Beauticians, manicurists and bench repairers need a magnifying lamp that they can roll beside a couch or table, pull over the work with one hand and let go. The product is a magnifier floor lamp: a lighted lens on a movable arm, carried by a rolling stand. Users look through it for hours, wipe it down daily and move it between rooms.

We plan 20,000 a year. It is a middle-priced product: cost matters, but a sagging arm would lose the customer. It is used indoors in dry rooms up to 40 °C, on 100 to 240 V mains. The moving arm may carry only safe low voltage. The arm must also lift out and fit the 13 mm sockets, 45 mm deep, of the trade's table clamps.

We have sheet, tube, machining, welding, moulding and coating shops. Regular suppliers offer castings, forgings, extrusions, springs, rubber, glass, electronics, plating and standard hardware.

| Need | Target or limit |
|---|---|
| Lens centre, distance from pole | Anywhere from 600 to 800 mm |
| Lens height over that whole distance | 850 to 1,050 mm |
| Clear view through lens | At least 125 mm across |
| Enlargement | At least 1.5 times |
| Room between lens and work | At least 250 mm |
| Light on the work, 300 mm below | At least 1,000 lx, without hard shadows |
| Holding | Stays where it is let go |
| Hand force at the head's rim, every movement | 3 to 15 N |
| Aim of the head | Tilt at least 80°, roll at least 200° |
| Stand, across | At most 750 mm, to pass doors |
| Height of legs | At most 110 mm, to go under couches |
| Mass | At most 13 kg |
| Stability at full reach | Upright on a 6° slope (IEC 60598-2-4) |

## Design

**The glass sets the load**

I start with the lens, because everything below it carries its weight. Five dioptres would enlarge more, but its focal length is 200 mm and the hands need 250. Three dioptres gives 333 mm and 1 + 3/4 = 1.75 times. I buy a biconvex glass 152 mm across with a 3 mm edge. It has 185 cm³ of glass, so it weighs 0.46 kg. With housing and light I estimate the head at 0.85 kg, centred about 180 mm from its tilt axis: 0.85 × 9.81 × 0.18 = 1.5 N m.

**An arm that floats**

An arm held by friction alone loses at once. Its friction must match the head's weight, so lifting takes twice that weight, 16.7 N, before the arm's own mass is counted. The limit is 15 N. A counterweight would work, but an 800 mm beam needs 2.3 kg swinging 300 mm behind the pole, where people stand. I choose springs.

One long section couldn't set height and distance separately, so there are two, each 355 mm between pivots. Each is a pair of parallel tubes, which keeps the head's attitude while the arm moves. The lower section runs from 60° to 112.7° above level, the upper from -35° to +55°.

The tubes are 12.7 mm square, 0.8 mm wall, in S355. Weight beyond the elbow makes about 6.5 N m, and a 15 N push on the head's rim, 0.73 m out, adds 11. At the lower back stop the tubes' axes are only 12.7 mm apart, so each carries up to 1,380 N. The twice-slotted front tube has 29 mm² left at its slots: 48 MPa. Its pivot holes are the harder place: there the two walls bear on the 4 mm shank at 1,380 / (2 × 0.8 × 4) = 216 MPa, which S355 carries.

Springs outside the tubes would be easier to fit, but they catch fingers and are hard to wipe. Mine are 10.7 mm across and lie in the 11.1 mm bore of one tube in each pair. One end hooks on the far pivot screw. The other pulls a nylon shoe, from which a 52 mm steel link leaves through a slot to a pin on the elbow. The upper link uses the top tube's pivot screw. The lower link's pin must lie 22 mm plumb below its pivot, so that the spring helps on both sides of upright; two small anchor plates carry it there. Each spring pulls 175 N at most. With 2.1 mm wire that is about 1,060 MPa in the hook, 54% of the wire's strength.

I estimate that the springs leave up to 0.4 N m unbalanced in the lower section and 1.3 in the upper. Fibre washers hold the rest. In the upper section, four pivots × two faces × 0.2 × 280 N × 4.4 mm = 2.0 N m, and the loaded shanks bring it to about 2.4. Clamped at 430 N it would be 3.5, and a straight upward pull would take 16.5 N at the bottom stop and about 20 N just below the top one. The lower section is clamped at 150 N for about 1.6 N m. Disc springs under all-metal lock nuts keep the clamp as washers wear. Plain 4 mm shanks run through both plates, so no tube turns on a thread.

**Aiming with one knob**

A ball joint would have to hold tilt and roll on one small surface. Instead, two zinc half bearings enclose a 9.5 mm spindle and are squeezed between the neck plates by one M4 stud. The halves tilt about the stud and the spindle rolls between them. At 1.8 kN the washers hold 2 × 0.2 × 1,800 × 4.4 mm = 3.2 N m of tilt against 1.5. I estimate 1.6 N m of roll against 0.9 with the head swung fully sideways. At 1.1 kN the rim would tilt down at about 1.4 N and roll down at under 1 N, so the shop tightens the knob to about 1.4 N m, which gives the 1.8 kN. A third of a turn more on the three-lobed nylon knob locks the aim. The stud lies in a groove of the spindle, so the head can't pull out. A die-cast knuckle adds 60° of swing to each side.

**Light round the lens**

Sixty LEDs on a ring surround the glass, so a hand shades only some of them. Twelve strings of five take 14.9 V × 0.61 A = 9.1 W. At 100 lm/W, with 60% through the diffuser, I expect roughly 1,500 lx at 300 mm. A mains supply in the head would put mains in a flexing cord, so a bought plug-in adaptor sends 24 V up the arm to a small regulator. The cord runs through the two springless tubes and has a slack loop at each joint.

The LED board is glued to an aluminium ring. Air enters round the diffuser and leaves through slots under the lens ring. The shells are flame-retardant PC-ABS. The opal polycarbonate diffuser is screwed along both edges, eight screws each, and closes the open shell to a box that resists twist. The lens ring is a bayonet: a 12° twist seats three lugs, and a foam gasket takes up the glass's tolerance.

**Keeping it upright and under the couch**

Two stacked bars on 48 mm castors would stand 143 mm high. Half-lapped, the same 25.4 × 47.6 mm tubes stand 95.6 mm. Five legs would resist tipping better, but they need a hub; a cross is two sawn bars and one bolt.

With the arm's forward stop at 40°, arm and head would make about 1.2 kg·m about the pole at full reach. I set the stop at 60°, which still serves 800 mm and makes it 1.06. The tipping line is 299 × 0.707 = 211 mm out, or 198 mm with the castors trailing inward. Without ballast the lamp weighs about 4.8 kg and its centre lies 220 mm out, so it falls over. Four steel bars of 20 × 40 × 285 mm inside the legs add 7.1 kg and bring the centre in to 89 mm. It then takes (11.9 × 0.198 - 1.06) × 9.81 / 0.75 = 17 N downward on the front rim to tip the lamp. With the stop at 40° and 1 kg less ballast, about 11 N would do it, and a hand may push with 15. Each ballast bar is tapped for its castor's stem, which also holds it.

The pole is 22.2 × 1.5 mm tube. The arm's weight and a 15 N push on the rim make 25 N m, which stresses it to 52 MPa. An M10 bolt pulls it down on a sleeve inside the bars, so the clamp doesn't crush their walls. The arm's 12.6 mm pin turns in a nylon bush of 13 mm bore, and a thumb screw is set to add about 3.3 N m of drag. At full reach the rim is 0.95 m out, so it swivels at 3.5 N; 2 N m would give only about 2 N. The drag takes 3.3 / (2 × 0.2 × 0.0063) = 1,300 N on the pin, or about 1.3 N m on the screw. That is hard to give with fingers on its 16 mm head, so it may need a wider one.

**Making and closing it**

At 20,000 a year, dies and moulds pay. Plates and links are stamped, with holes wider than the sheet is thick. Covers, shells, caps and shoes are moulded with draft and mostly with walls near 2 mm. Knuckle and half bearings are die cast. Bars, pole and arm tubes are sawn from stock, cut, drilled and powder coated. Pivot screws and shoulder pins are cold headed; the post and spindle are turned. Lens, castors, adaptor, switch, cord, hood and standard fasteners are bought.

The spring struts are built slack and the cord threaded before the plates close. Each spring is then drawn to its tube's end and hung on a slave pin, which the pivot screw pushes out. Next come nuts, covers and knob. The upper shell gets its light and goes on the knuckle; the lower shell is wired and closed, then lens and ring go in. Ballast, castors and caps complete the bars. Last, the pole is bolted on, the arm dropped in and the thumb screw set.

**Against the brief**

- Distance and height: met. At 600 mm the lens goes down to about 800 mm; at 800 mm it goes from about 830 to 1,090.
- Clear view: met, 146 mm. Enlargement: met; 1.75 is the trade's rating, for an eye at the lens and work 143 mm below it, and with eye and work each 250 mm from it the sum is 500 / (500 - 250² / 333) = 1.6. Room: met, about 320 mm.
- Light: to be tested.
- Holding: to be tested. With an assumed coefficient, friction is at least 1.8 times the unbalance in the arm, about 2.1 in tilt and 1.8 in roll. Swing, loaded once the head is rolled, isn't worked out: the wave washer's clamp has to hold about 0.85 × 9.81 × 0.12 = 1.0 N m, and its force must be settled before release.
- Hand force: missed in part. By calculation, reach takes 3 to 6 N and lift 3 to 10.5 N along their arcs. A straight upward pull takes about 13 N at the bottom stop and 14.5 N just below the top one. The head tilts at 5 N down and 15 N up, and swung fully sideways it rolls down at 3 N, so the knob's setting has no room either way. At full reach the arm swivels at 3.5 N. But from level upward the head tilts down before the arm, which takes up to about 10 N, so the knob must be locked before the rim can pull the arm down. To mend that, the upper spring and link must balance the arm better at the bottom stop, so that the clamp can be eased, and the top stop must come down from 55°, where a straight pull takes 1.7 times the force along the arc; the sizes and the angle have to be worked out. The clamp, the knob and the screw all need a test. Swing is to be tested.
- Aim: met, 99° of tilt and 262° of roll.
- Stand: met, about 680 mm with castors and brake pedals trailing outward. Legs: met, 95.6 mm.
- Mass: met, 11.9 kg.
- Slope: met, about 24° by calculation.
- Socket: met, a 12.6 × 42 mm pin for 13 × 45 mm. Mains range: met, 100 to 240 V. Low voltage in the arm: met, 24 V. Service at 40 °C: to be tested. Daily wiping: to be tested on paint and plastics with the trade's disinfectants.
- Cost: not costed.

One danger must still go. The lower tubes close on each other at the back stop and can pinch a finger. Covers must close the gaps between the tubes of both sections, and the springs carry their weight. Flat strips on the tubes' sides won't do: those that clear the brackets at the back stop leave about 17 mm of the lower gap bare at the forward stop, where it is 8 mm wide. How the covers end at the brackets has to be worked out.

In sunlight the lens can start a fire. A lid that stays on the head is ruled out, since tilting up has no force to spare for its weight. So the box holds a hood of opaque, flame-retardant cloth, which slips over the head and comes off for work. The leaflet must warn against sunlight and say that the light goes off before the hood goes on. A light left on under the hood is to be tested.

Some weak spots stay open. With the arm raised, a head rolled on edge and swung back can touch the upper tubes, so the swing's stops must come in. The swivel has no stop, so a user can wind the cord round the pole; the stand needs one. The pin's 0.4 mm of play lets the lens sink about 8 mm at full reach, so the stand's bush needs a closer bore.

The model that follows leaves out the hood. It doesn't yet have the covers between the tubes, the better balance of the upper section, the new stops or the closer bush. These hold up its release, and so do the hood and the settings of the pivots' clamp, the swing's wave washer, the knob and the thumb screw until they are tested.

design.py (build123d, millimetres) builds the pieces and their assembly, and ends with product, the parts list, where each made piece names the folder of its shop programs. Its other words: bodies: what moves as one, the first standing still; joins: how the copies of a body hold; joints: a tree, each at 0 in the pose drawn; stops: copies that meet at the end of a range; loops: pins that close a linkage; springs: their two ends; cables: drawn only; order: each copy with the way it comes from, and how far; show: about six seconds of the product at work; in_place: wound, tied or threaded where it sits; yearly: how many are made in a year; spec: the ratings, loads, sizes and flows of such a product; turn: leaves its place by turning. Part 1 of 2:

FILE: design.py
"""Magnifier floor lamp: LED ring head, spring-balanced parallel arm, pole and rolling cross base."""
from math import cos, radians, sin, sqrt, tan

from build123d import *


def polar(length, angle):
    return Vector(length * cos(radians(angle)), length * sin(radians(angle)))


# Stand
SPAN, BAR_W, BAR_H, BAR_WALL, BAR_R = 644, 25.4, 47.625, 1.5, 2
CAP_T, CAP_PLUG, CAP_WALL = 3, 10, 1.5
CAP_PIP, PIP_D, BARB_W, BARB_H = 6, 4, 2.4, 0.6  # each cap's barb clicks into a hole under the bar
NOTCH_PLAY = 0.3
BAR_L, NOTCH_W = SPAN - 2 * CAP_T, BAR_W + 2 * NOTCH_PLAY
CASTOR_AT, CASTOR_H, CASTOR_TRAIL, WHEEL_D, CASTOR_W = 299, 48, 13, 40, 32
CASTOR_TURNS = (250, 290, 25, 216)
PEDAL_ANGLE, PEDAL_HUB, PEDAL_L, PEDAL_W, PEDAL_TRAVEL = 140, 2.5, 11, 12, 30  # the two rear castors have brakes
BALLAST_W, BALLAST_H, BALLAST_L, BALLAST_END = 20, 40, 285, 9
SLEEVE_D, SLEEVE_WALL, SLEEVE_L = 20.637, 3, BAR_H - 2 * BAR_WALL  # backs the pole's rim, so that the bolt clamps solid steel
POLE_D, POLE_WALL, POLE_L = 22.225, 1.5, 547
POLE_BORE, POLE_Z = POLE_D - 2 * POLE_WALL, CASTOR_H + BAR_H
POLE_NUT_D, POLE_NUT_L, POLE_NUT_IN = 19.05, 16, 4  # the weld stays below the pole's rim
SOCKET_D, BUSH_L, BUSH_FLANGE = 13, 40, 2
DRAG_DOWN, DRAG_HOLE, DRAG_HEADING = 20, 5.5, 45  # a thumb screw at the pole's back keys the bush and gives the swivel 3.3 N m of drag
WELD_NUT_AF, WELD_NUT_H, COLLAR_HOLE, COLLAR_H = 10, 4, 7, 0.7  # its weld nut is DIN 929 for M5, whose collar centres it in the pole's wall
POST_Z = POLE_Z + POLE_L + BUSH_FLANGE
M4_HOLE, M8_HOLE, M10_HOLE = 4.2, 9, 10.5

# Arm: x runs forward from the pole and y up; each bracket's points count from its cover screw
ARM_HEADING, LOWER_ANGLE, UPPER_ANGLE = 185, 110.5, 17.3
LOWER_RANGE, UPPER_RANGE = (60, 112.7), (-35, 55)
ARM_L, TUBE, TUBE_WALL, TUBE_R, TUBE_HOLE = 355, 12.7, 0.8, 1.2, 4.2
SHORT_TAIL, LONG_TAIL, SLOT_W, GUIDE_W = 6, 11, 5, 2.5
# Slots (side, from, to, width). The narrow one keeps the upper link off the cord; all but the first face the other tube
FRONT_SLOTS, REAR_SLOTS = [(1, 1.5, 55, SLOT_W), (-1, 1.5, 84, SLOT_W)], [(1, 19, 64, SLOT_W)]
UNDER_SLOTS, TOP_SLOTS = [(1, 5, 62, SLOT_W)], [(1, 5, 42, GUIDE_W)]
LINER_L, LINER_T, LINER_WALL, LINER_SQUEEZE, LINER_PIP, LINER_HOLE = 3.5, 1.2, 0.8, 0.4, 2, 2
CORD_D, EYE_D, EYE = 3.2, 3.3, (-3.8, -3.8)  # each cord bush holds the cord in a corner of its tube
LINER_HOLES, REAR_BARBS, TOP_BARBS = (LINER_PIP - SHORT_TAIL, ARM_L + LONG_TAIL - LINER_PIP), (1, -1), (1, 1)
WASHER_D, WASHER_T, PLATE_T, PLATE_R = 12, 0.5, 1.52, 26.6
INNER = TUBE / 2 + WASHER_T
OUTER = INNER + PLATE_T
CLINCH_HOLE, CLINCH_H, STUD_HOLE, WAVE_T = 4.2, 1.5, 4, 0.5
# Each pivot screw's plain shank runs through both plates, and tubes, links and hooks turn on it; the M4 thread stands two pitches out of its nut
PIVOT_D, PIVOT_PITCH, PIVOT_HOLE, PIVOT_L, PIVOT_PLAIN, NUT_H = 4, 0.7, 4.1, 24, 16.8, 4.2
PIVOT_HEAD_D, PIVOT_HEAD_H, PIVOT_KEY, PIVOT_KEY_DEPTH = 8, 2.8, 3, 1.8
# Disc springs under the nuts span the thread's run-out and take up wear: squeezed 0.5 mm to 150 N on the lower section, and 0.2 mm to 280 N on the upper
DISC_D, LOWER_DISCS_H, UPPER_DISCS_H = 10, 1.6, 1.5
NUT_SEATS = [OUTER + LOWER_DISCS_H] * 4 + [OUTER + UPPER_DISCS_H] * 4 + [OUTER] * 2  # eight pivots, then the post's two screws
PIN_D, NECK_STOP_D, PIN_END_D, PIN_HOLE, CROSS_PIN_D = 4, 6.35, 3, 3.1, 3
PIN_SHOULDER = INNER - 0.3  # the pins have end play and take none of the pivots' clamping force
PIN_HALF = [(0, OUTER), (PIN_END_D / 2, OUTER), (PIN_END_D / 2, PIN_SHOULDER), (PIN_D / 2, PIN_SHOULDER - 0.3)]
PIN_PROFILE = [(r, -z) for r, z in PIN_HALF] + PIN_HALF[::-1]
LOWER_PAIR, UPPER_PAIR_L, UPPER_PAIR_ANGLE = polar(21, -30), 27, 100
UPPER_PAIR = polar(UPPER_PAIR_L, UPPER_PAIR_ANGLE)
S_FRONT, E_FRONT, E_UNDER, N_UNDER, N_TILT = Vector(19, 2.5), Vector(-3.2, -11), Vector(18.5, -10.2), Vector(8.5, -11.2), Vector(42.5, -3.5)
S_REAR, E_REAR, E_TOP, N_TOP = S_FRONT - LOWER_PAIR, E_FRONT - LOWER_PAIR, E_UNDER + UPPER_PAIR, N_UNDER + UPPER_PAIR
STAY, ANCHOR = polar(16, -35), Vector(0, -22)  # from the front pivot: the pin that stays the anchor plates, and the lower link's pin
E_STAY, E_LINK = E_FRONT + STAY, E_FRONT + ANCHOR
SHOULDER = Vector(21, 679)
ELBOW = SHOULDER + S_FRONT + polar(ARM_L, LOWER_ANGLE) - E_FRONT
NECK = ELBOW + E_UNDER + polar(ARM_L, UPPER_ANGLE) - N_UNDER
S_POST = [Vector(-SHOULDER.X, y) for y in (-7, 7)]
# Forward, the rear tube's tail meets a pin; backward, the lower tubes meet each other. Both upper tubes close on one pin, up or down
STOP_ARM = 8
S_STOP = S_REAR - polar(STOP_ARM, LOWER_RANGE[0]) + polar((TUBE + PIN_D) / 2, LOWER_RANGE[0] + 90)
N_STOP = N_UNDER + UPPER_PAIR / 2
SHOULDER_HOLES = [(p, PIVOT_HOLE) for p in (S_FRONT, S_REAR)] + [(p, M4_HOLE) for p in S_POST] + [(S_STOP, PIN_HOLE), (Vector(), CLINCH_HOLE)]
ELBOW_HOLES = [(p, PIVOT_HOLE) for p in (E_FRONT, E_REAR, E_UNDER, E_TOP)] + [(E_STAY, PIN_HOLE), (Vector(), CLINCH_HOLE)]
NECK_HOLES = [(p, PIVOT_HOLE) for p in (N_UNDER, N_TOP)] + [(N_TILT, STUD_HOLE), (N_STOP, PIN_HOLE), (Vector(), CLINCH_HOLE)]
NECK_R, NECK_OUTLINE = 23, [(-25.5, -30.5, 22.9), (51.5, -11, 9.4), (52.5, 2.5, 9.4), (-20.5, 34.5, 22.9)]
POST_D, POST_PIN_D, POST_PIN_L, POST_H, POST_FLAT_FROM = 15.875, 12.6, 42, 48, 10
TIED_AT, TIE_Z, TIE_HEADING = (POST_D + CORD_D) / 2, 6.5, 150  # a tie on the post takes any pull on the lead
COVER_WALL, COVER_PLAY, COVER_LIP, COVER_H, COVER_DOME, COVER_EDGE = 1.6, 0.3, 1.3, 9, 1.6, 3.5
COVER_R = PLATE_R + COVER_PLAY + COVER_WALL
RECESS_D, RECESS_FLOOR = 9.5, 3

# Balance: a link from the elbow draws a shoe along the tube against a spring that is hooked on the far pivot
# The lower link's anchor lies plumb under its pivot, so that spring carries the arm on both sides of upright, to within 0.4 N m; friction is 1.6 N m
# The upper spring lifts 0.3 to 0.6 N m short from level upward, and 1.3 at the bottom stop; friction is 2.4 N m
LINK_L, LINK_EYE, LINK_END, LINK_W = 52, 4.5, 4, 4
LINK_HALF = [(-LINK_EYE, LINK_EYE, 4.4), (3, LINK_EYE, 4), (7, LINK_W / 2, 4), (LINK_L - 6, LINK_W / 2, 4), (LINK_L - 2.5, LINK_END, 3.5), (LINK_L + LINK_END, LINK_END, 3.9)]
LINK_OUTLINE = [(x, -y, r) for x, y, r in LINK_HALF] + LINK_HALF[::-1]
LINK_HOLES = [(Vector(), M4_HOLE), (Vector(LINK_L, 0), CROSS_PIN_D + 0.2)]
SHOE, SHOE_END, SHOE_PINS, SHOE_WEB, SHOE_FORK, SHOE_BORE, ACCESS_D = 10.5, 4.2, 14, 3, 2.7, 2.92, 3.4
ANCHOR_T, ANCHOR_GAP, ANCHOR_TIGHT = 1.21, PLATE_T + 0.2, 0.08
ANCHOR_OUTLINE = [(-4.2, 4.2, 4.1), (-3.8, -32, 3.8), (18.7, -9, 3.9), (13, -3.5, 3.9), (2, -14.2, 1.2), (0.4, -5.9, 2), (4.2, -2.6, 3), (4.2, 4.2, 4.1)]
ANCHOR_HOLES = [(Vector(), PIVOT_HOLE), (STAY, PIN_D - ANCHOR_TIGHT), (ANCHOR, PIN_END_D - ANCHOR_TIGHT)]
# Wound open from wire of 1970 MPa, with no initial tension. They pull 175 N at most, which is 1060 MPa in a hook
SPRING_D, SPRING_WIRE, HOOK_L = 10.7, 2.1, 7
LOWER_COILS, LOWER_FREE, UPPER_COILS, UPPER_FREE = 99, 228, 111, 255


def shoe_place(arm, angle):
    """How far the link's lower pin lies along the tube, when its upper pin stands at arm and angle from the tube's pivot."""
    return polar(arm, angle).X + sqrt(LINK_L ** 2 - polar(arm, angle).Y ** 2)


LOWER_SHOE = shoe_place(ANCHOR.length, 90 - LOWER_ANGLE)
UPPER_SHOE = shoe_place(UPPER_PAIR_L, UPPER_PAIR_ANGLE - UPPER_ANGLE)
SPRING_FROM = SHOE_PINS - (SPRING_WIRE + CROSS_PIN_D) / 2
LOWER_FITTED, UPPER_FITTED = (ARM_L + (PIVOT_D + SPRING_WIRE) / 2 - SPRING_FROM - shoe for shoe in (LOWER_SHOE, UPPER_SHOE))

# Neck: the knob sets tilt and roll through three conical washers in series. At 1.8 kN it holds 3.2 N m of tilt against 1.5 and 1.6 N m of roll against 0.9;
# about a third of a turn more gives 3 kN and locks the aim
KNOB_R, KNOB_TIP, KNOB_WAIST, KNOB_FLANK, KNOB_H, KNOB_SKIRT, KNOB_ANGLE = 17, 2.8, 8, 25, 13, 5.5, -18
KNOB_WALL, KNOB_HUB_D, KNOB_POCKET_L, KNOB_POCKET_W, STUD_L = 1.5, 14, 8.3, 4.5, 28
# The knob's nut is moulded in: its hexagon takes the lock's 2.4 N m at 30 MPa, and its groove keeps the knob on
KNOB_HEX, KNOB_NUT_H, KNOB_NUT_PROUD, KNOB_THREAD, KNOB_GROOVE_D, KNOB_GROOVE_AT, KNOB_GROOVE_W = 8, 11, 0.5, 9.5, 6, 3, 2
TILT, ROLL, SWING = -9.5, -6, 30
TILT_RANGE, ROLL_STOP, SWING_STOP = (-60, 40), 131, 60
SPINDLE_D, SPINDLE_DROP, GROOVE_D, GROOVE_W = 9.5, 5.5, 6.8, 4.4
SPINDLE_TAIL, SHANK_D, KNURL_D, SHANK_L, LUG_AT, LUG_D, LUG_L = 15.5, 8, 8.08, 14, 12.5, 2.5, 10
JAW_L, JAW_REAR, JAW_TOP, JAW_HEEL, JAW_FOOT, JAW_GAP, JAW_STOP = 9.5, 10.5, 7, 5, 1.5, 0.2, 0.5
PEG_D, PEG_R, PEG_ANGLE, CONICAL_H, CONICALS = 4, 8.3, 190, 1.2, 3
JAW_POCKET, DOWEL_AT, DOWEL_D, DOWEL_L = (-7, 2.4), (4.8, 2.6), 2.5, 2
PEG_SLOT, PEG_SLOT_W = (PEG_ANGLE + TILT_RANGE[0] + 1, PEG_ANGLE + TILT_RANGE[1] - 1), PEG_D + 0.2
KNUCKLE_AT, KNUCKLE_D, KNUCKLE_UP, KNUCKLE_DOWN, KNUCKLE_WALL, KNUCKLE_ARM, KNUCKLE_ARM_D = 57, 29, 8, 7.2, 2.5, 47, 12
ARM_CORE = [(-KNUCKLE_ARM, 0), (-KNUCKLE_ARM, 3.6), (-KNUCKLE_D / 2 - 1, 2.6), (-KNUCKLE_D / 2, 0)]  # hollows the arm behind the spindle's socket
HUB_D, HUB_THREAD, HUB_DRILLED, NIPPLE_IN, NIPPLE_L, GROMMET_D = 15, 11, 12.6, 10, 28, 6
STOP_RIB, STOP_LUG_IN, STOP_LUG_OUT, STOP_LUG_H = 2, 8.2, 11.5, 5
GROMMET = [(CORD_D / 2 - 0.05, -4), (2.8, -4), (3.7, -2.7), (GROMMET_D / 2, -2), (GROMMET_D / 2, 0), (4.5, 0), (4, 2), (CORD_D / 2 - 0.05, 2)]
NIPPLE_END = NIPPLE_IN - KNUCKLE_DOWN - NIPPLE_L
FIBRE_ID, FIBRE_T = 24, 1

# Head: the origin is the middle of the rim's lower edge, and the rear block lies toward -x
HEAD_R, SKIRT_H, CROWN, HEAD_H, WELL_R, WALL = 124, 11.5, (108, 17), 20, 92, 2
LEDGE_Z, APERTURE_R, LENS_D, LENS_RIM, LENS_CURVE = 7.5, 73, 152, 3, 347  # 3 dioptres
BLOCK_OUTLINE = [(-80, -46, 0), (-80, 46, 0), (-125, 47, 40), (-163, 35, 16), (-163, -35, 16), (-125, -47, 40)]
BLOCK_H, BLOCK_TAPER, BLOCK_FRONT, BLOCK_SLOPE, BLOCK_EDGE = 26, 6, 97, 20, 5
BOSS_AT, BOSS_D, BOSS_H = 140, 30, 34
RIB_FROM, RIB_STEP, RIB_Z, RIB_LOW, RIB_T, RIB_PITCH, SKIRT_R = 163, 118, 17, 11, 1.3, 9, 13.4
RING_R, RING_H, RING_WALL, RING_CLEAR = 89.8, 18, 1.8, 1.2
GASKET_D, GASKET_T, GASKET_SQUEEZE = 155, 2, 0.7  # soft foam under the ring's lip presses the lens down and the lugs up with about 14 N
LIP_Z = LEDGE_Z + LENS_RIM + GASKET_T - GASKET_SQUEEZE
RING_LIP = LIP_Z + RING_WALL
GRIP_AT, GRIP_Z, GRIP_L, GRIP_W, GRIP_ANGLES = 81.5, 13.8, 11, 16, (118, 180)
# The lens ring is a bayonet: turned by its grips, three lugs click under tabs in the well
BAYONETS, BAYONET_TURN, BAYONET_R, TAB_W, TAB_T = 3, 12, 91.3, 10, 1.5
LUG_BARB, FOOT_L, FOOT_ANGLE = 0.6, 5, 30  # a foot stands on the ledge to each side of a lug; about 25 N on each grip takes the barbs past
BAYONET = [(-7, 0), (13, 0), (13, 0.7), (8.2, TAB_T + LUG_BARB), (TAB_W / 2 + 0.2, TAB_T), (-TAB_W / 2 - 0.2, TAB_T), (-TAB_W / 2 - 0.2, 2 * TAB_T), (-7, 2 * TAB_T)]
RING_FOOT = LEDGE_Z + RING_CLEAR
VENTS, VENT_R, VENT_L, VENT_W = 10, 86, 16, 3  # air comes in round the diffuser and leaves under the lens ring
TOWER_H, TOWER_BORE = 10, 6.8
# The diffuser is screwed along both edges, and closes the head's ring to a box that doesn't twist
RIM_R, RIM_ANGLES, LEDGE_R, LEDGE_ANGLES = 116.5, (30, 90, 125, 152), 81, (30, 90, 125, 160)
RIM_SCREWS, LEDGE_SCREWS = ([polar(r, side * a) for a in angles for side in (-1, 1)] for r, angles in ((RIM_R, RIM_ANGLES), (LEDGE_R, LEDGE_ANGLES)))
BLOCK_SCREWS = [Vector(-151, y) for y in (-22, 22)]
BOARD_IN, BOARD_OUT, BOARD_T, BOARD_Z, LED_R, STRINGS, IN_SERIES = 95.5, 111, 1, 8, 103, 12, 5
BOARD_SCREWS = [polar(LED_R, a) for a in range(30, 360, 60)]
SINK_T, SINK_OVER = 1.21, 0.8
DIFFUSER_IN, DIFFUSER_OUT, DIFFUSER_DROP, DIFFUSER_WALL, EAR_R, EAR_W = 75, 108.8, 2, 2, 120.5, 14
DRIVER_AT, DRIVER_L, DRIVER_W, DRIVER_T, DRIVER_SCREW = Vector(-132, -12, 7), 26, 48, 1.6, 20
SWITCH_AT, SWITCH_HOLE = Vector(-131, 27), (19.2, 12.9)  # cut-out for a 21 x 15 rocker
CORD_PADS, SWITCH_PADS, OUT_PADS = [(-9.2, -15), (-5, -15)], [(5.5, 13), (9.7, 13)], [(9.7, -7), (9.7, -11.2)]  # on the driver
CLIP_AT, CLIP_H, CLIP_T = 5.5, 2.5, 1
SUPPLY_VOLTS, LED_VOLTS, LED_AMPS = 24, 14.9, 0.61  # five in series: the brightest bin needs 17.7 V of the regulator's 19
BUS_R = (BOARD_IN + 2, BOARD_OUT - 2)  # plus and minus on the LED board
SMALL_PILOT, SMALL_HOLE, SMALL_BOSS, LARGE_PILOT, LARGE_HOLE, LARGE_BOSS = 1.75, 2.5, 5, 2.3, 3.2, 6
DRAFT = 1
ON_FLOOR = (Align.CENTER, Align.CENTER, Align.MIN)


def rounded(corners):
    """A face from corners (x, y, radius)."""
    with BuildSketch(mode=Mode.PRIVATE) as face:
        Polygon(*[c[:2] for c in corners], align=None)
        for x, y, r in corners:
            if r:
                fillet(face.vertices().sort_by_distance((x, y))[0], r)
    return face.sketch


def turned(*points, axis=Axis.Z):
    """A solid of revolution from points (x, z)."""
    with BuildPart(mode=Mode.PRIVATE) as part:
        with BuildSketch(Plane.XZ):
            Polygon(*points, align=None)
        revolve(axis=axis)
    return part.part


def tapered(d, start, end):
    """A drafted boss or pin, d across at start and thinner toward end."""
    return turned((0, start), (d / 2, start), (d / 2 - abs(end - start) * tan(radians(DRAFT)), end), (0, end))


def drilled(d, depth):
    """A blind hole along z, with the drill's point."""
    return turned((0, 0), (d / 2, 0), (d / 2, depth), (0, depth + 0.3 * d))


def make_ring(outside, bore, height):
    with BuildPart() as ring:
        with BuildSketch():
            Circle(outside / 2)
            Circle(bore / 2, mode=Mode.SUBTRACT)
        extrude(amount=height)
    return ring.part


def make_base_bar(notch_side):
    """Half-lapped bar, notched from above (1) or from below (-1)."""
    with BuildPart() as bar:
        with BuildSketch(Plane.YZ):
            RectangleRounded(BAR_W, BAR_H, BAR_R)
            RectangleRounded(BAR_W - 2 * BAR_WALL, BAR_H - 2 * BAR_WALL, BAR_R - BAR_WALL, mode=Mode.SUBTRACT)
        extrude(amount=BAR_L / 2, both=True)
        with Locations((0, 0, notch_side * (BAR_H / 2 - NOTCH_PLAY))):
            Box(NOTCH_W, 2 * BAR_W, BAR_H, mode=Mode.SUBTRACT)
        Hole(M10_HOLE / 2)
        with Locations(*[(x, 0, -BAR_H / 2) for x in (-CASTOR_AT, CASTOR_AT)]):
            Hole(M8_HOLE / 2, BAR_R)
        with Locations(*[(side * (BAR_L / 2 - CAP_PIP), 0, -BAR_H / 2) for side in (-1, 1)]):
            Hole(PIP_D / 2, BAR_R)
    return bar.part


def make_ballast():
    """Its M8 thread takes the castor's stem, which draws it down on the bar's floor."""
    with BuildPart() as ballast:
        with Locations((BALLAST_END - BALLAST_L / 2, 0)):
            Box(BALLAST_L, BALLAST_W, BALLAST_H, align=ON_FLOOR)
        Hole(8 / 2)
    return ballast.part

def make_end_cap():
    plug = (BAR_W - 2 * BAR_WALL + 0.08, BAR_H - 2 * BAR_WALL + 0.08)
    with BuildPart() as cap:
        with BuildSketch():
            RectangleRounded(BAR_W, BAR_H, BAR_R)
        extrude(amount=CAP_T, taper=DRAFT)
        chamfer(cap.edges().group_by(Axis.Z)[-1], 1.5)
        with BuildSketch():
            RectangleRounded(*plug, BAR_R - BAR_WALL + 0.04)
        extrude(amount=-3)
        extrude(cap.faces().sort_by(Axis.Z)[0], CAP_PLUG - 3, taper=DRAFT)
        with BuildSketch(Plane.XY.offset(-CAP_PLUG)):
            RectangleRounded(plug[0] - 2 * CAP_WALL, plug[1] - 2 * CAP_WALL, 1.5)
        extrude(amount=CAP_PLUG + CAP_T - WALL, taper=DRAFT, mode=Mode.SUBTRACT)
        with BuildSketch(Plane.YZ):
            with Locations((-plug[1] / 2, -CAP_PIP)):
                Polygon((0.2, -1.4), (0.2, 1.3), (-BARB_H, 1.3), (-BARB_H, 0.7), align=None)
        extrude(amount=BARB_W / 2, both=True)
    return cap.part


def make_pole():
    with BuildPart() as pole:
        add(make_ring(POLE_D, POLE_BORE, POLE_L))
        with Locations(Plane.YZ.offset(POLE_D / 2) * Pos(0, POLE_L - DRAG_DOWN)):
            Hole(COLLAR_HOLE / 2, 2 * POLE_WALL)
    return pole.part


def make_pole_nut():
    with BuildPart() as nut:
        add(make_ring(POLE_NUT_D, 10, POLE_NUT_L))
        chamfer(nut.edges().filter_by(GeomType.CIRCLE).sort_by(SortBy.RADIUS)[-2:], 0.5)
    return nut.part

def make_socket_bush():
    seat = POLE_BORE / 2 + 0.04
    with BuildPart() as bush:
        add(turned((0, BUSH_FLANGE), (POLE_D / 2 - 0.2, BUSH_FLANGE), (POLE_D / 2, 0), (seat, 0), (seat, -BUSH_L + 2), (seat - 0.6, -BUSH_L), (0, -BUSH_L)))
        Hole(SOCKET_D / 2)
        with Locations(Plane.YZ.offset(POLE_D / 2) * Pos(0, -DRAG_DOWN)):
            Hole(DRAG_HOLE / 2, POLE_D / 2)
    return bush.part


def make_swivel_post():
    pin, body = POST_PIN_D / 2, POST_D / 2
    with BuildPart() as post:
        add(turned((0, -POST_PIN_L), (pin - 1, -POST_PIN_L), (pin, 1 - POST_PIN_L), (pin, 0), (body, 0), (body, POST_H), (0, POST_H)))
        with Locations(*[(0, side * (INNER + POST_D / 2), POST_FLAT_FROM) for side in (-1, 1)]):
            Box(POST_D, POST_D, POST_H, align=ON_FLOOR, mode=Mode.SUBTRACT)
        with Locations(*[Plane.XZ * Pos(0, SHOULDER.Y + p.Y - POST_Z) for p in S_POST]):
            Hole(M4_HOLE / 2)
    return post.part


def make_arm_tube(slots, shoe=None, barbs=()):
    """The elbow's pivot is the origin. The slots let a pull link in; the hole at shoe lets its pin in."""
    with BuildPart() as tube:
        with BuildSketch(Plane.YZ.offset(-SHORT_TAIL)):
            RectangleRounded(TUBE, TUBE, TUBE_R)
            RectangleRounded(TUBE - 2 * TUBE_WALL, TUBE - 2 * TUBE_WALL, TUBE_R - TUBE_WALL, mode=Mode.SUBTRACT)
        extrude(amount=SHORT_TAIL + ARM_L + LONG_TAIL)
        with Locations((0, 0), (ARM_L, 0)):
            Hole(TUBE_HOLE / 2)
        for side, start, end, width in slots:
            with BuildSketch(Plane.XZ):
                with Locations(((start + end) / 2, 0)):
                    SlotOverall(end - start, width)
            extrude(amount=-side * TUBE, mode=Mode.SUBTRACT)
        if shoe:
            with Locations((shoe, 0, TUBE / 2)):
                Hole(ACCESS_D / 2, TUBE_R)
        for x, side in zip(LINER_HOLES, barbs):
            with Locations(Pos(x, side * TUBE / 2) * Rot(-90 * side, 0, 0)):
                Hole(LINER_HOLE / 2, TUBE_R)  # for a cord bush's barb
    return tube.part


def make_cord_bush():
    """A soft plug for a tube's mouth. Its eye leads the cord past the pivot's shank, clear of the link and of the sawn edge."""
    bore = TUBE - 2 * TUBE_WALL
    with BuildPart() as bush:
        with BuildSketch():
            RectangleRounded(bore + LINER_SQUEEZE, bore + LINER_SQUEEZE, 1)
            with Locations(EYE):
                Rectangle(EYE_D + 1.5, EYE_D + 1.5, mode=Mode.SUBTRACT)
        extrude(amount=-LINER_L)
        with BuildSketch(Plane.XY.offset(-LINER_L)):
            RectangleRounded(bore - 2 * LINER_WALL + 0.1, bore - 2 * LINER_WALL + 0.1, 1)
        extrude(amount=LINER_L, taper=DRAFT, mode=Mode.SUBTRACT)
        with BuildSketch():
            RectangleRounded(TUBE, TUBE, TUBE_R)
            with Locations(EYE):
                Circle(EYE_D / 2, mode=Mode.SUBTRACT)
        extrude(amount=LINER_T)
        with BuildSketch(Plane.YZ):
            with Locations((bore / 2, -LINER_PIP)):
                Polygon((0, -0.7), (BARB_H, 0.2), (BARB_H, 0.6), (0, 0.6), align=None)
        extrude(amount=BARB_W / 4, both=True)
    return bush.part


def make_plate(outline, holes, thickness=PLATE_T):
    """A flat stamping; outline is a radius or a list of corners."""
    with BuildPart() as plate:
        with BuildSketch():
            add(rounded(outline)) if isinstance(outline, list) else Circle(outline)
            for point, d in holes:
                with Locations(point):
                    Circle(d / 2, mode=Mode.SUBTRACT)
        extrude(amount=thickness)
    return plate.part


def make_neck_plate():
    """The arc slot stops the tilt."""
    with BuildPart() as plate:
        add(make_plate(NECK_OUTLINE, NECK_HOLES))
        with BuildSketch():
            with BuildLine(mode=Mode.PRIVATE):
                arc = CenterArc(N_TILT, PEG_R, PEG_SLOT[0], PEG_SLOT[1] - PEG_SLOT[0])
            SlotArc(arc, PEG_SLOT_W)
        extrude(amount=PLATE_T, mode=Mode.SUBTRACT)
    return plate.part


def make_anchor_plate():
    """A pair of them carries the lower link's pin inside the front tube. They are pressed on that pin and on their stay, which centres them in the slots."""
    return make_plate(ANCHOR_OUTLINE, ANCHOR_HOLES, ANCHOR_T)


def make_shoulder_pin():
    """Trapped between two plates, as a stop or the anchor plates' stay."""
    return turned(*PIN_PROFILE)


def make_stepped_pin(d, body, length):
    """The neck's stop and the lower link's pin, each between two plates."""
    with BuildPart() as pin:
        Cylinder(d / 2, body)
        Cylinder(PIN_END_D / 2, length)
    return pin.part


NECK_STOP, LINK_PIN = (NECK_STOP_D, 2 * PIN_SHOULDER, 2 * OUTER), (PIN_D, ANCHOR_GAP, ANCHOR_GAP + 2 * ANCHOR_T)


def make_pivot_screw():
    r, head = PIVOT_D / 2, PIVOT_HEAD_D / 2
    with BuildPart() as screw:
        add(turned((0, -PIVOT_L), (r, -PIVOT_L), (r, 0), (head, 0), (head, PIVOT_HEAD_H - 0.5), (head - 0.5, PIVOT_HEAD_H), (0, PIVOT_HEAD_H)))
        with BuildSketch(Plane.XY.offset(PIVOT_HEAD_H)):
            RegularPolygon(PIVOT_KEY / 2, 6, major_radius=False)
        extrude(amount=-PIVOT_KEY_DEPTH, mode=Mode.SUBTRACT)
    return screw.part


def make_shoe():
    """Forked at both ends, for the link and for the spring's hook."""
    with BuildPart() as shoe:
        with BuildSketch(Plane.XZ):
            with Locations((SHOE_PINS / 2, 0)):
                RectangleRounded(SHOE_PINS + 2 * SHOE_END, SHOE, 1)
            with Locations((-SHOE_WEB / 2, 0), (SHOE_PINS + SHOE_WEB / 2, 0)):
                Rectangle(SHOE_PINS, SHOE_FORK, mode=Mode.SUBTRACT)
        extrude(amount=SHOE / 2, both=True, taper=DRAFT / 2)
        with Locations((0, 0), (SHOE_PINS, 0)):
            Hole(SHOE_BORE / 2)
    return shoe.part


def make_spring(length):
    r = (SPRING_D - SPRING_WIRE) / 2
    with BuildPart() as spring:
        add(Pos(0, 0, HOOK_L) * make_ring(SPRING_D, SPRING_D - 2 * SPRING_WIRE, length - 2 * HOOK_L))
        with Locations((0, 0, r), (0, 0, length - r)):
            Torus(r, SPRING_WIRE / 2, rotation=(90, 0, 0))
        Box(2 * SPRING_D, 2 * SPRING_D, length, align=ON_FLOOR, mode=Mode.INTERSECT)
    return spring.part


def make_cover(body):
    """A shell on a plate's face, with a sunk seat for its central screw."""
    with BuildPart() as cover:
        add(body(0))
        with BuildPart(mode=Mode.SUBTRACT):
            add(body(COVER_WALL))
            add(tapered(RECESS_D + 2 * COVER_WALL, 2 * COVER_H, CLINCH_H), mode=Mode.SUBTRACT)
        add(tapered(RECESS_D, 2 * COVER_H, CLINCH_H + RECESS_FLOOR), mode=Mode.SUBTRACT)
        Hole(3.4 / 2)
    return cover.part


def round_cover_body(inset, radius=COVER_R, lip=COVER_LIP):
    """The lip wraps the plate's edge."""
    r, top = radius - inset, COVER_H - inset
    crown, brow = (RECESS_D / 4, top + COVER_DOME), (r - (top + lip) * tan(radians(DRAFT)), top)
    with BuildPart() as body:
        with BuildSketch(Plane.XZ) as section:
            with BuildLine():
                Polyline(crown, (0, crown[1]), (0, -lip), (r, -lip), brow)
                SagittaArc(crown, brow, COVER_DOME / 5)
            make_face()
            fillet(section.vertices().sort_by_distance(brow)[0], COVER_EDGE - inset)
        revolve()
    return body.part


def neck_cover_body(inset):
    return round_cover_body(inset, NECK_R, 0)


def knob_pockets(grown):
    """They core out the lobes."""
    with BuildPart() as pockets:
        with BuildSketch(Plane.XY.offset(KNOB_SKIRT)):
            with PolarLocations(KNOB_R - KNOB_WALL - KNOB_POCKET_L / 2, 3):
                SlotOverall(KNOB_POCKET_L + 2 * grown, KNOB_POCKET_W + 2 * grown)
        extrude(amount=KNOB_H - KNOB_SKIRT - KNOB_WALL + grown, taper=DRAFT)
    return pockets.part


def make_knob():
    """Three lobes with hollow flanks, moulded round a nut that stands proud of the hub and bears on the washers itself."""
    with BuildPart() as knob:
        with BuildSketch(Plane.XY.offset(KNOB_SKIRT)) as outline:
            Circle(KNOB_R)
            with PolarLocations(KNOB_WAIST + KNOB_FLANK, 3, 60):
                Circle(KNOB_FLANK, mode=Mode.SUBTRACT)
            fillet(outline.vertices(), KNOB_TIP)
        extrude(amount=KNOB_H - KNOB_SKIRT, taper=DRAFT)
        fillet(knob.edges().group_by(Axis.Z)[-1], 1)
        add(tapered(KNOB_HUB_D, KNOB_SKIRT, KNOB_NUT_PROUD))
        add(knob_pockets(0), mode=Mode.SUBTRACT)
        add(make_knob_nut(bored=False), mode=Mode.SUBTRACT)
    return knob.part


def make_half_bearing(hand):
    """The tilt bolt is the origin. The halves touch at their heel and stand apart at the spindle, so the bolt squeezes it."""
    low = -SPINDLE_DROP - SPINDLE_D / 2 - JAW_FOOT
    outline = [(JAW_L, low, 2), (JAW_L, JAW_TOP, 6), (-SPINDLE_TAIL, JAW_TOP, 6), (-SPINDLE_TAIL, -JAW_STOP, 0.5), (-JAW_REAR, -JAW_STOP, 0.5), (-JAW_REAR, low, 2)]
    with BuildPart() as half:
        with BuildSketch():
            add(rounded(outline))
        extrude(amount=TUBE / 2, taper=1.5 * DRAFT)
        with Locations((0, low)):
            Box(3 * SPINDLE_TAIL, 2 * (JAW_HEEL - low), 2 * JAW_GAP, mode=Mode.SUBTRACT)
        with Locations((0, -SPINDLE_DROP)):
            Cylinder(SPINDLE_D / 2 + 0.02, 3 * SPINDLE_TAIL, rotation=(0, 90, 0), mode=Mode.SUBTRACT)
        with BuildSketch():
            with Locations((0, -SPINDLE_DROP / 2)):
                SlotCenterToCenter(SPINDLE_DROP, M4_HOLE + 0.8, rotation=90)  # here the bolt enters the spindle's groove
        extrude(amount=SPINDLE_D / 2 + 0.2, taper=2 * DRAFT, mode=Mode.SUBTRACT)
        with Locations(polar(PEG_R, PEG_ANGLE)):
            add(tapered(PEG_D, TUBE / 2 - 0.5, OUTER - 0.2))
        with Locations(JAW_POCKET):
            Cone(2.3, 2, TUBE / 2 - 1.8, align=ON_FLOOR, mode=Mode.SUBTRACT)  # cores out the heel
        Cone(M4_HOLE / 2 + 0.3, M4_HOLE / 2, TUBE / 2, align=ON_FLOOR, mode=Mode.SUBTRACT)
        with Locations(DOWEL_AT):  # a cast dowel keys the halves together
            if hand < 0:
                add(tapered(DOWEL_D, 2 * JAW_GAP, -DOWEL_L))
            else:
                add(tapered(DOWEL_D + 0.15, 0, DOWEL_L + 0.5), mode=Mode.SUBTRACT)
    return half.part if hand > 0 else mirror(half.part, Plane.XZ)


def make_spindle():
    """Along z from the tilt bolt, which lies in its groove; the knurled shank is pressed into the knuckle."""
    r, g, s, seat = SPINDLE_D / 2, GROOVE_D / 2, KNURL_D / 2, KNUCKLE_AT - KNUCKLE_ARM
    with BuildPart() as spindle:
        add(turned((0, -SPINDLE_TAIL), (r, -SPINDLE_TAIL), (r, -GROOVE_W / 2), (g, -GROOVE_W / 2), (g, GROOVE_W / 2), (r, GROOVE_W / 2),
                   (r, seat), (s, seat), (s, seat + SHANK_L - 0.5), (s - 0.5, seat + SHANK_L), (0, seat + SHANK_L)))
        with Locations(Plane.YZ * Pos(0, -LUG_AT)):
            Hole(LUG_D / 2)
    return spindle.part


def make_knuckle():
    """Turns on the head's boss; two ribs in its hollow meet the boss's lugs."""
    r, bore, roof = KNUCKLE_D / 2, FIBRE_ID / 2 + 0.2, KNUCKLE_UP - KNUCKLE_WALL
    with BuildPart() as knuckle:
        add(turned((0, KNUCKLE_UP), (r - 0.2, KNUCKLE_UP), (r, 0), (r - 0.2, -KNUCKLE_DOWN), (0, -KNUCKLE_DOWN)))
        fillet(knuckle.edges().sort_by(Axis.Z)[-1], 2.5)
        add(turned((0, 0), (0, KNUCKLE_ARM_D / 2 + 0.5), (-KNUCKLE_ARM, KNUCKLE_ARM_D / 2), (-KNUCKLE_ARM, 0), axis=Axis.X))
        with BuildPart(mode=Mode.SUBTRACT) as hollow:
            add(turned((HUB_D / 2, -KNUCKLE_DOWN), (bore, -KNUCKLE_DOWN), (bore - 0.4, roof), (HUB_D / 2 + 0.4, roof)))
            with BuildSketch(Plane.XY.offset(-KNUCKLE_DOWN)):
                with PolarLocations((HUB_D / 2 + bore) / 2, 2, 90):
                    Rectangle(r / 2, STOP_RIB)
            extrude(amount=KNUCKLE_DOWN + KNUCKLE_UP, taper=-2 * DRAFT, mode=Mode.SUBTRACT)
            fillet(hollow.edges().group_by(Axis.Z)[-1], 0.8)
        with Locations((0, 0, -KNUCKLE_DOWN)):
            Hole(10 / 2, HUB_THREAD)  # M10 x 1 lamp thread
            add(drilled(9, HUB_DRILLED), mode=Mode.SUBTRACT)
        Hole(GROMMET_D / 2)
        with Locations(Plane.YZ.offset(-KNUCKLE_ARM)):
            add(drilled(SHANK_D, SHANK_L + 1), mode=Mode.SUBTRACT)
        add(turned(*ARM_CORE, axis=Axis.X), mode=Mode.SUBTRACT)
    return knuckle.part


def block_body(inset):
    front, slope = BLOCK_FRONT + inset, tan(radians(BLOCK_SLOPE))
    with BuildPart() as block:
        with BuildSketch():
            add(rounded(BLOCK_OUTLINE))
            offset(amount=-inset)
        extrude(amount=BLOCK_H - inset, taper=BLOCK_TAPER)
        add(turned((0, 0), (front, 0), (front + slope * BLOCK_H, BLOCK_H), (0, BLOCK_H)), mode=Mode.SUBTRACT)
        fillet(block.edges().group_by(Axis.Z)[-1], BLOCK_EDGE - inset)
        with Locations((-BOSS_AT, 0)):
            add(tapered(BOSS_D + 0.5 - 2 * inset, BLOCK_H / 2, BOSS_H - 1.5 * inset))
    return block.part


def head_body(inset):
    """All that lies under the upper shell's skin, or inset from it."""
    r, well, top = HEAD_R - inset, WELL_R + inset, HEAD_H - inset
    with BuildPart() as body:
        with BuildSketch(Plane.XZ):
            with BuildLine():
                Polyline((r - 0.3, SKIRT_H - 0.7 * inset), (r, 0), (0, 0), (0, LEDGE_Z - inset), (well - 0.4, LEDGE_Z - inset), (well, top))
                ThreePointArc((well, top), (CROWN[0], CROWN[1] - inset), (r - 0.3, SKIRT_H - 0.7 * inset))
            make_face()
        revolve()
        add(block_body(inset))
    return body.part


def swing_lug():
    """A sector whose flanks lie flat on the knuckle's ribs at the ends of the swing."""
    flank = 90 - SWING_STOP
    apex = Vector((STOP_RIB / 2 + 0.1) / sin(radians(flank)), 0)
    with BuildPart(mode=Mode.PRIVATE) as lug:
        with BuildSketch():
            Circle(STOP_LUG_OUT)
            Circle(STOP_LUG_IN, mode=Mode.SUBTRACT)
            Polygon(apex, apex + polar(BOSS_D, -flank), apex + polar(BOSS_D, flank), align=None, mode=Mode.INTERSECT)
        extrude(amount=STOP_LUG_H, taper=DRAFT)
    return lug.part


def roof_ribs():
    """They lead the head's weight from the well's wall to the boss, and step up over the driver."""
    with BuildPart() as ribs:
        with BuildSketch(Plane.XY.offset(RIB_LOW)):
            with Locations((-(RIB_FROM + RING_R) / 2, 0)):
                with GridLocations(0, RIB_PITCH, 1, 3):
                    Rectangle(RIB_FROM - RING_R, RIB_T)
            with Locations((-BOSS_AT, 0)):
                Circle(SKIRT_R + RIB_T)
                Circle(SKIRT_R, mode=Mode.SUBTRACT)
        extrude(amount=BLOCK_H - RIB_LOW, taper=-DRAFT / 2)
        with BuildSketch(Plane.XZ):
            Polygon((-RIB_STEP, RIB_LOW), (-RIB_STEP - 4, RIB_Z), (-RIB_FROM - 1, RIB_Z), (-RIB_FROM - 1, RIB_LOW), align=None)
        extrude(amount=BOSS_D, both=True, mode=Mode.SUBTRACT)
    return ribs.part


def tab_windows():
    """They open the ledge under the bayonet's tabs."""
    with BuildPart() as windows:
        with PolarLocations(WELL_R - 1.3, BAYONETS):
            Box(2.2, TAB_W + 0.6, RING_FOOT + TAB_T, align=ON_FLOOR)
    return windows.part

def make_upper_shell():
    bosses = [(RIM_SCREWS, LARGE_BOSS, LARGE_PILOT, WALL + DIFFUSER_WALL, 8.6), (BLOCK_SCREWS, LARGE_BOSS, LARGE_PILOT, TOWER_H + WALL, 11.5),
              (BOARD_SCREWS, SMALL_BOSS, SMALL_PILOT, BOARD_Z + BOARD_T + SINK_T, 5.4)]
    rim = LENS_D / 2 + 0.5
    with BuildPart() as shell:
        add(head_body(0))
        with BuildPart(mode=Mode.SUBTRACT):
            add(head_body(WALL))
            add(roof_ribs(), mode=Mode.SUBTRACT)
            for points, d, _, end, _ in bosses:
                with Locations(points):
                    add(tapered(d + (BLOCK_H - end) * 2 * tan(radians(DRAFT)), BLOCK_H, end), mode=Mode.SUBTRACT)
        for points, _, d, end, depth in bosses:
            with Locations([p + Vector(0, 0, end) for p in points]):
                Cylinder(d / 2, depth, align=ON_FLOOR, mode=Mode.SUBTRACT)
        add(turned((rim, LEDGE_Z), (rim + 1.3, LEDGE_Z), (rim + 1.2, LEDGE_Z + 2), (rim + 0.1, LEDGE_Z + 2)))  # centres the lens
        Hole(APERTURE_R)
        with Locations(LEDGE_SCREWS):
            Hole(SMALL_HOLE / 2)
        with BuildSketch(Plane.XY.offset(RING_FOOT + TAB_T)):
            with PolarLocations(RING_R + 1.7, BAYONETS):
                Rectangle(3, TAB_W)
        extrude(amount=TAB_T)
        add(tab_windows(), mode=Mode.SUBTRACT)
        with BuildSketch():
            with PolarLocations(VENT_R, VENTS, 180 / VENTS):
                SlotOverall(VENT_L, VENT_W, rotation=90)
        extrude(amount=LEDGE_Z, mode=Mode.SUBTRACT)
        with Locations((-BOSS_AT, 0, BOSS_H)):
            add(tapered(FIBRE_ID - 0.3, 0, FIBRE_T - 0.3))  # centres the fibre washer
            with PolarLocations(0, 2):
                add(swing_lug())
            Hole(M10_HOLE / 2 - 0.1)
    return shell.part


def lens_ring_body(inset):
    r = RING_R - inset
    with BuildPart() as body:
        add(turned((0, RING_FOOT), (r, RING_FOOT), (r - 0.2, RING_H - inset), (APERTURE_R, RING_LIP - inset), (0, RING_LIP - inset)))
        fillet(body.edges().sort_by(Axis.Z)[-1], 1)
    return body.part

def bayonet_lug():
    """A ramp, a barb, the seat for a tab, and a stop."""
    with BuildPart(mode=Mode.PRIVATE) as lug:
        with BuildSketch(Plane.YZ.offset(RING_R - 1.3)):
            with Locations((0, RING_FOOT)):
                Polygon(*BAYONET, align=None)
        extrude(amount=2 * WALL)
        Cylinder(BAYONET_R, RING_H, align=ON_FLOOR, mode=Mode.INTERSECT)
    return lug.part


def finger_grips(grown):
    with BuildPart() as grips:
        with BuildSketch(Plane.XY.offset(GRIP_Z - grown)):
            with Locations([Pos(polar(GRIP_AT, a)) * Rot(0, 0, a) for a in GRIP_ANGLES]):
                RectangleRounded(GRIP_L + 2 * grown, GRIP_W + 2 * grown, 2)
        extrude(amount=RING_H / 2, taper=-2 * DRAFT)
    return grips.part


def make_lens_ring():
    """It stands on six feet, whatever the thickness of the glass, and springs between them to let the barbs pass. Air leaves between the feet."""
    with BuildPart() as ring:
        add(lens_ring_body(0))
        with BuildPart(mode=Mode.SUBTRACT):
            add(lens_ring_body(RING_WALL))
            add(make_ring(GASKET_D, 2 * APERTURE_R - 2, RING_H).moved(Pos(0, 0, LIP_Z)), mode=Mode.SUBTRACT)
            add(finger_grips(RING_WALL), mode=Mode.SUBTRACT)
        add(finger_grips(0), mode=Mode.SUBTRACT)
        Hole(APERTURE_R)
        with PolarLocations(0, BAYONETS):
            add(bayonet_lug())
        with BuildSketch(Plane.XY.offset(RING_FOOT)):
            with PolarLocations(RING_R - RING_WALL / 2, 2 * BAYONETS, FOOT_ANGLE):
                Rectangle(RING_WALL - 0.2, FOOT_L)
        extrude(amount=-RING_CLEAR, taper=DRAFT)
    return ring.part


def make_lens_gasket():
    """Drawn at its free thickness, so that it stands into the lens's rim by its squeeze."""
    return make_ring(GASKET_D, 2 * APERTURE_R, GASKET_T)


def make_diffuser():
    """A ring-shaped trough, with ears between the two shells and bosses under the lens's ledge."""
    a, b, w, low, top, lean = DIFFUSER_IN, DIFFUSER_OUT, DIFFUSER_WALL, -DIFFUSER_DROP, LEDGE_Z - WALL, 0.2
    with BuildPart() as diffuser:
        add(turned((a, top), (a + lean, low), (b - lean, low), (b, WALL), (b - 0.05, WALL + w), (b - w + lean, WALL + w), (b - w, low + w), (a + w + lean, low + w), (a + w, top)))
        with BuildSketch(Plane.XY.offset(WALL)):
            with Locations([Rot(0, 0, side * angle) for angle in RIM_ANGLES for side in (-1, 1)]):
                add(rounded([(b - 1.5, -EAR_W / 2, 0), (EAR_R, -EAR_W / 2, 3), (EAR_R, EAR_W / 2, 3), (b - 1.5, EAR_W / 2, 0)]))
            with Locations(RIM_SCREWS):
                Circle(LARGE_HOLE / 2, mode=Mode.SUBTRACT)
        extrude(amount=w)
        with BuildSketch(Plane.XY.offset(top)):
            with Locations([Rot(0, 0, side * angle) * Pos(LEDGE_R, 0) for angle in LEDGE_ANGLES for side in (-1, 1)]):
                Circle(SMALL_BOSS / 2)
                Rectangle(LEDGE_R - a - 1, RIB_T, align=(Align.MAX, Align.CENTER))
        extrude(amount=low + w - top, taper=-DRAFT)
        with Locations([p + Vector(0, 0, top) for p in LEDGE_SCREWS]):
            Hole(SMALL_PILOT / 2, 5.7)
    return diffuser.part


def make_lower_shell():
    with BuildPart() as shell:
        add(head_body(WALL + 0.3))
        split(bisect_by=Plane.XY.offset(WALL), keep=Keep.BOTTOM)
        Hole(DIFFUSER_OUT + 1.4)
        with Locations(BLOCK_SCREWS):
            add(tapered(TOWER_BORE + 3.2, WALL, TOWER_H + WALL))
            add(tapered(TOWER_BORE, 0, TOWER_H), mode=Mode.SUBTRACT)
        with Locations(RIM_SCREWS + BLOCK_SCREWS):
            Hole(LARGE_HOLE / 2)
        with Locations([(DRIVER_AT.X, DRIVER_AT.Y + y) for y in (-DRIVER_SCREW, DRIVER_SCREW)]):
            add(tapered(SMALL_BOSS + 0.2, WALL, DRIVER_AT.Z))
            with Locations((0, 0, DRIVER_AT.Z)):
                Hole(SMALL_PILOT / 2, 6)
        with BuildSketch():
            with Locations(SWITCH_AT):
                Rectangle(*SWITCH_HOLE)
            with Locations((DRIVER_AT.X, DRIVER_AT.Y)):
                with GridLocations(0, 6, 1, 5):
                    SlotOverall(20, 2.5)  # vents
        extrude(amount=WALL, mode=Mode.SUBTRACT)
    return shell.part


def make_led_board():
    return make_plate(BOARD_OUT, [(Vector(), 2 * BOARD_IN)] + [(p, SMALL_HOLE) for p in BOARD_SCREWS], BOARD_T)


SINK_HOLES = [(Vector(), 2 * (BOARD_IN - SINK_OVER))] + [(p, SMALL_HOLE) for p in BOARD_SCREWS]


def make_heat_sink():
    return make_plate(BOARD_OUT + SINK_OVER, SINK_HOLES, SINK_T)


def make_driver_board():
    with BuildPart() as board:
        Box(DRIVER_L, DRIVER_W, DRIVER_T, align=ON_FLOOR)
        with Locations((0, -DRIVER_SCREW), (0, DRIVER_SCREW)):
            Hole(SMALL_HOLE / 2)
    return board.part


# Bought parts

def make_lens():
    rise = LENS_CURVE - sqrt(LENS_CURVE ** 2 - APERTURE_R ** 2)
    with BuildPart() as lens:
        with BuildSketch(Plane.XZ):
            with BuildLine():
                Polyline((APERTURE_R, 0), (LENS_D / 2, 0), (LENS_D / 2, LENS_RIM), (APERTURE_R, LENS_RIM))
                TangentArc((0, LENS_RIM + rise), (APERTURE_R, LENS_RIM), tangent=(1, 0))
                Line((0, LENS_RIM + rise), (0, -rise))
                TangentArc((0, -rise), (APERTURE_R, 0), tangent=(1, 0))
            make_face()
        revolve()
    return lens.part


def make_hex(across_flats, height, bore=0):
    with BuildPart() as part:
        with BuildSketch():
            RegularPolygon(across_flats / 2, 6, major_radius=False)
        extrude(amount=height)
        if bore:
            Hole(bore / 2)
    return part.part


def make_knob_nut(bored=True):
    """Closed at its far end, so that no melt runs into the thread."""
    with BuildPart() as nut:
        add(make_hex(KNOB_HEX, KNOB_NUT_H))
        with Locations((0, 0, KNOB_GROOVE_AT)):
            add(make_ring(2 * KNOB_HEX, KNOB_GROOVE_D, KNOB_GROOVE_W), mode=Mode.SUBTRACT)
        if bored:
            Cylinder(4 / 2, KNOB_THREAD, align=ON_FLOOR, mode=Mode.SUBTRACT)
    return nut.part


def make_weld_nut():
    with BuildPart() as nut:
        add(make_hex(WELD_NUT_AF, WELD_NUT_H))
        with BuildSketch():
            Circle(COLLAR_HOLE / 2 - 0.05)
        extrude(amount=-COLLAR_H)
        Hole(5 / 2)
    return nut.part


def make_lock_nut(d, across_flats, hex_h, height):
    return make_hex(across_flats, hex_h, d) + make_ring(across_flats - 1, d, height)


def make_pan_screw(d, length, head_d, head_h, point=0):
    tip = [(0.3, -length), (d / 2, point - length)] if point else [(d / 2, -length)]
    with BuildPart() as screw:
        add(turned((0, -length), *tip, (d / 2, 0), (head_d / 2, 0), (head_d / 2, head_h), (0, head_h)))
        fillet(screw.edges().sort_by(Axis.Z)[-1], head_h / 2)
        with Locations((0, 0, head_h), Location((0, 0, head_h), (0, 0, 90))):
            Box(d, d / 4, head_h, mode=Mode.SUBTRACT)
    return screw.part


def make_button_screw(d, length, head_d, head_h):
    return turned((0, -length), (d / 2, -length), (d / 2, 0), (head_d / 2, 0), (head_d / 2, 1), (d / 2.5, head_h), (0, head_h))


def make_castor_stem():
    return make_hex(13, 3).moved(Pos(0, 0, -3)) + Cylinder(8 / 2, 15, align=ON_FLOOR)


def make_castor_body():
    axle = Pos(-CASTOR_TRAIL, 0, WHEEL_D / 2 - CASTOR_H)
    with BuildPart() as body:
        with Locations(axle):
            Cylinder(WHEEL_D / 2 + 2.5, CASTOR_W, rotation=(90, 0, 0))
        fillet(body.edges().filter_by(GeomType.CIRCLE), 1.5)
        split(bisect_by=Plane.XY.offset(axle.position.Z - 4))
        with Locations((0, 0, -CASTOR_H / 2 - 3)):
            Cylinder(8, CASTOR_H / 2, align=ON_FLOOR)
        with Locations(axle * Rot(90, 0, 0)):
            with Locations((0, 0, -CASTOR_W / 2), (0, 0, CASTOR_W / 2)):
                Cylinder(WHEEL_D / 2 + 0.8, CASTOR_W - 8, mode=Mode.SUBTRACT)
            Hole(2.6)
    return body.part


def make_castor_brake():
    with BuildPart() as pedal:
        Cylinder(PEDAL_HUB, PEDAL_W, rotation=(90, 0, 0))
        Box(PEDAL_L, PEDAL_W - 1, PEDAL_HUB, align=(Align.MAX, Align.CENTER, Align.CENTER))
    return pedal.part


def make_castor_wheels():
    half = [(0, CASTOR_W / 2), (WHEEL_D / 2 - 2, CASTOR_W / 2), (WHEEL_D / 2, CASTOR_W / 2 - 2), (WHEEL_D / 2, 4.3), (2.5, 4.3)]
    return turned(*half, *[(r, -z) for r, z in half[::-1]])


def make_switch():
    with BuildPart() as switch:
        Box(21, 15, 2, align=ON_FLOOR)
        with Locations((0, 0, -11)):
            Box(19, 12.7, 11, align=ON_FLOOR)
        with Locations((-3.5, 0, -17), (3.5, 0, -17)):
            Box(0.8, 4.8, 6, align=ON_FLOOR)
        with BuildSketch(Plane.XZ):
            Polygon((-8, 2), (8, 2), (8, 5), (-8, 3), align=None)
        extrude(amount=5, both=True)
    return switch.part


def make_cord_clip():
    with BuildPart() as clip:
        with Locations((-CLIP_AT / 2 + 1.2, 0)):
            Box(CLIP_AT + 2.4, 5, CLIP_T, align=ON_FLOOR)
        with Locations((-CLIP_AT, 0, CLIP_H)):
            Cylinder(CLIP_H, 5, rotation=(90, 0, 0))
            Cylinder(CORD_D / 2 - 0.1, 5, rotation=(90, 0, 0), mode=Mode.SUBTRACT)
        Hole(SMALL_HOLE / 2)
    return clip.part


def make_drag_screw():
    return turned((0, -12), (1.8, -12), (2.5, -11.3), (2.5, 0), (8, 0), (8, 4), (0, 4))


def make_cable_tie():
    """Round the post and the cord, which lies toward +x."""
    with BuildPart() as tie:
        for grown, mode in ((1, Mode.ADD), (0, Mode.SUBTRACT)):
            with BuildSketch():
                Circle(POST_D / 2 + grown)
                with Locations((TIED_AT, 0)):
                    Circle(CORD_D / 2 + grown)
                make_hull()
            extrude(amount=1.25, both=True, mode=mode)
    return tie.part


def make_lead_socket():
    return turned((0, 0), (2.5, 0), (5, 10), (5, 34), (2.8, 34), (2.8, 24), (0, 24))


def make_adaptor_plug():
    return turned((0, -10), (2.75, -10), (2.75, 0), (5, 0), (5, 16), (2.5, 26), (0, 26))


def make_adaptor():
    with BuildPart() as adaptor:
        Box(70, 38, 26, align=ON_FLOOR)
        fillet(adaptor.edges(), 4)
        with Locations((43, 0, 13)):
            Box(18, 35, 14)
            with Locations((18, -9.5), (18, 9.5)):
                Cylinder(2, 19, rotation=(0, 90, 0))
    return adaptor.part


def at(point, z=0.0, angle=0.0):
    """A place in the arm's plane; z counts toward the far side."""
    return Rot(0, 0, ARM_HEADING) * Rot(90, 0, 0) * Pos(point.X, point.Y, z) * Rot(0, 0, angle)


def spot(place, x=0.0, y=0.0, z=0.0):
    return list((place * Pos(x, y, z)).position)
